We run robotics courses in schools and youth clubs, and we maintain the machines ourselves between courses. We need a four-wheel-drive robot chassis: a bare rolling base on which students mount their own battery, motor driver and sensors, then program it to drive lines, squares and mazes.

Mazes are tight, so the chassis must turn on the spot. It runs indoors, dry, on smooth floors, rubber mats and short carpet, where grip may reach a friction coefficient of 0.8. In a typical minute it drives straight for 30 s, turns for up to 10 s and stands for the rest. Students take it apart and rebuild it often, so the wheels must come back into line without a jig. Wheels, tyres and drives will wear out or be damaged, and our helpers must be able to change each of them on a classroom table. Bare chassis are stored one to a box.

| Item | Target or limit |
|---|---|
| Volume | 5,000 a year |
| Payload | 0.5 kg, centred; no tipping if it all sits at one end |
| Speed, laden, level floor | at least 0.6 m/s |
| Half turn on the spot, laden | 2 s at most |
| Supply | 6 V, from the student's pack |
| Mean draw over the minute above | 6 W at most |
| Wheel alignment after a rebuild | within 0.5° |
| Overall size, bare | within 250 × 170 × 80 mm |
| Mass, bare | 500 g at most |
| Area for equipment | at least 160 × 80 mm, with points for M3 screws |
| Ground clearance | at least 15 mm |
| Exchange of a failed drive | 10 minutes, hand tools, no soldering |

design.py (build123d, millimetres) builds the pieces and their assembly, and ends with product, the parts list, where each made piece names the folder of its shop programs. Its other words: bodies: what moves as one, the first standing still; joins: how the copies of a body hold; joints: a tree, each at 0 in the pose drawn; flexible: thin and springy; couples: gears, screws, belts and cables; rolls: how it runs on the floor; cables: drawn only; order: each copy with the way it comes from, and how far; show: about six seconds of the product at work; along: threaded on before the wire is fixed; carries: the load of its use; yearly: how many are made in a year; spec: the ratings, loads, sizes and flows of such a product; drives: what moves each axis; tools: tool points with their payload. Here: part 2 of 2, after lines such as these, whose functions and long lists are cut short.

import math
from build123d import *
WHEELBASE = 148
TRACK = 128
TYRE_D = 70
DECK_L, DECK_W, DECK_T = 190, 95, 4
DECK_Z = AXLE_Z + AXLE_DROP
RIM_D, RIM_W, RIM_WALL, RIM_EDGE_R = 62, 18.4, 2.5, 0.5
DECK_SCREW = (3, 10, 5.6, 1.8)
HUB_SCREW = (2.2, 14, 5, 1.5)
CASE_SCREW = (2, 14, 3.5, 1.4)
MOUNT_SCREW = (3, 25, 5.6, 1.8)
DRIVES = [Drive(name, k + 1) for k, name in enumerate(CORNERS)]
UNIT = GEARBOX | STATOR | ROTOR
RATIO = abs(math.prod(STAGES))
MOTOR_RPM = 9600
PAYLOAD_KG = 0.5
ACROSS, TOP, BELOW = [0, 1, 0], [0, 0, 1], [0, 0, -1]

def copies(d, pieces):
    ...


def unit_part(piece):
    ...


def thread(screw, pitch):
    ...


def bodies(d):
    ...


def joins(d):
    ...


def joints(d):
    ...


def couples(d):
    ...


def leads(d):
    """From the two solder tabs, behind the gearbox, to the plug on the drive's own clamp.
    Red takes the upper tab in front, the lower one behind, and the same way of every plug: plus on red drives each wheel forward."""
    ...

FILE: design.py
def build_drive(d):
    """The gearmotor and its plug on their clamp, where the leads are soldered and the drive is tried; and the wheel with its tyre."""
    outside, inside = [0, d.sy, 0], [0, -d.sy, 0]
    return [{"group": f"{d.name} drive", "steps": [
                {"put": copies(d, UNIT)},
                {"put": [d.one("Motor clamp")], "from": inside, "travel": 10},
                {"put": [d.one("Mounting screw")], "from": inside, "travel": 45},
                {"put": [d.one("Mounting nut")], "from": outside, "travel": 10},
                {"put": [d.one("Motor connector")], "from": BELOW, "travel": 25},
                {"put": [d.one("Cable tie")], "in_place": "tied"}]},
            {"group": f"{d.name} road wheel", "steps": [
                {"put": [d.one("Wheel")]},
                {"put": [d.one("Tyre")], "from": outside, "travel": 25}]}]


def fit_drive(d):
    return [{"put": [f"@{d.name} drive"], "from": BELOW, "travel": 20},
            {"put": d.all("Deck screw"), "from": TOP, "travel": 15},
            {"put": d.all("Deck nut"), "from": BELOW, "travel": 30}]


def fit_wheel(d):
    return [{"put": [f"@{d.name} road wheel"], "from": [0, d.sy, 0], "travel": 15},
            {"put": [d.one("Hub screw")], "from": [0, d.sy, 0], "travel": 25}]


product = {
    "name": "Four-wheel-drive skid-steer robot chassis",
    "yearly": 5000,
    "pieces": {
        "Deck": {"folder": "deck", "material": "phenolic laminate", "finish": "white plastic"},
        "Motor clamp": {"folder": "motor_clamp", "material": "steel DC01", "finish": "zinc steel"},
        "Wheel": {"folder": "wheel", "material": "ABS", "finish": "#d8142a plastic"},
        "Tyre": {"folder": "tyre", "material": "rubber NR", "finish": "black rubber"},
        **{piece: unit_part(piece) for piece in UNIT},
        "Case screw": unit_part("Case screw") | {"threads": thread(CASE_SCREW, -0.8)},
        **{piece: unit_part(piece) | {"flexible": True} for piece in ("Motor strap", "Motor brush", "Magnet spring")},
        "Deck screw": {"bought": "slotted pan head screw ISO 1580 M3 x 10, yellow zinc", "material": "steel", "finish": "brass", "threads": thread(DECK_SCREW, 0.5)},
        "Deck nut": {"bought": "ISO10511 M3"},
        "Mounting screw": {"bought": "slotted pan head screw ISO 1580 M3 x 25", "material": "steel", "finish": "zinc steel", "threads": thread(MOUNT_SCREW, 0.5)},
        "Mounting nut": {"bought": "ISO10511 M3"},
        "Hub screw": {"bought": "slotted self-tapping screw 2.2 x 14, 5 mm head", "material": "steel", "finish": "zinc steel", "threads": thread(HUB_SCREW, -0.8)},
        "Motor connector": {"bought": "keyed wire-to-wire plug, JST XH, 2 ways, 3 A", "material": "PA6", "finish": "white plastic", "grams": 0.6},
        "Cable tie": {"bought": "cable tie 2.5 x 100, nylon, 80 N", "material": "pa66", "finish": "white plastic", "grams": 0.3, "flexible": True},
    },
    "bodies": {"frame": ["Deck-1"], **{name: parts for d in DRIVES for name, parts in bodies(d).items()}},
    "joins": [join for d in DRIVES for join in joins(d)],
    "joints": [joint for d in DRIVES for joint in joints(d)],
    "couples": [couple for d in DRIVES for couple in couples(d)],
    # The gearmotor stalls at 0.08 N m, and can hold a quarter of that (0.37 A). A laden turn on the spot on a grippy floor
    # asks 0.05 N m (0.7 A): half a turn takes under two seconds, and 10 s of turning a minute keep the motors within their rating.
    "drives": [{"joint": f"{d.name} wheel", "by": [d.one("Motor can"), d.one("Rotor core")], "rated": 0.02, "peak": 0.08, "speed": MOTOR_RPM / RATIO * 6} for d in DRIVES],
    "rolls": {"along": [1, 0, 0], "wheels": [[f"{d.name} wheel", d.one("Tyre")] for d in DRIVES]},
    "tools": [{"on": "Deck-1", "at": [0, 0, DECK_Z + DECK_T], "payload_kg": PAYLOAD_KG}],
    "carries": [{"on": ["Deck-1"], "newtons": 10 * PAYLOAD_KG}],
    # One rail: 6 V, 4 A at most, from the builder's pack, switch and 4 A fuse to four H-bridge channels, one a motor.
    # Each channel needs a resettable fuse (0.4 A hold, 0.8 A trip), which lets a turn pass and cuts off a stalled motor.
    # Each motor: a red and a black 26 AWG lead, 0.16 A free and 1 A stalled. There is no brake, encoder, sensor or fan.
    "cables": [wire for d in DRIVES for wire in leads(d)],
    "order": [*[group for d in DRIVES for group in build_drive(d)],
              {"put": ["Deck-1"]},
              *[step for d in DRIVES for step in fit_drive(d)],
              *[step for d in DRIVES for step in fit_wheel(d)]],
    "show": [{"move": {"roll": 300}, "seconds": 2}, {"move": {"roll": -150}, "seconds": 2.5}, {"move": {"roll": 0}, "seconds": 1.5}],
    "spec": {"size": [WHEELBASE + TYRE_D, TRACK + RIM_W, TYRE_D], "grams": 450, "volts": 6, "watts": 6},
}
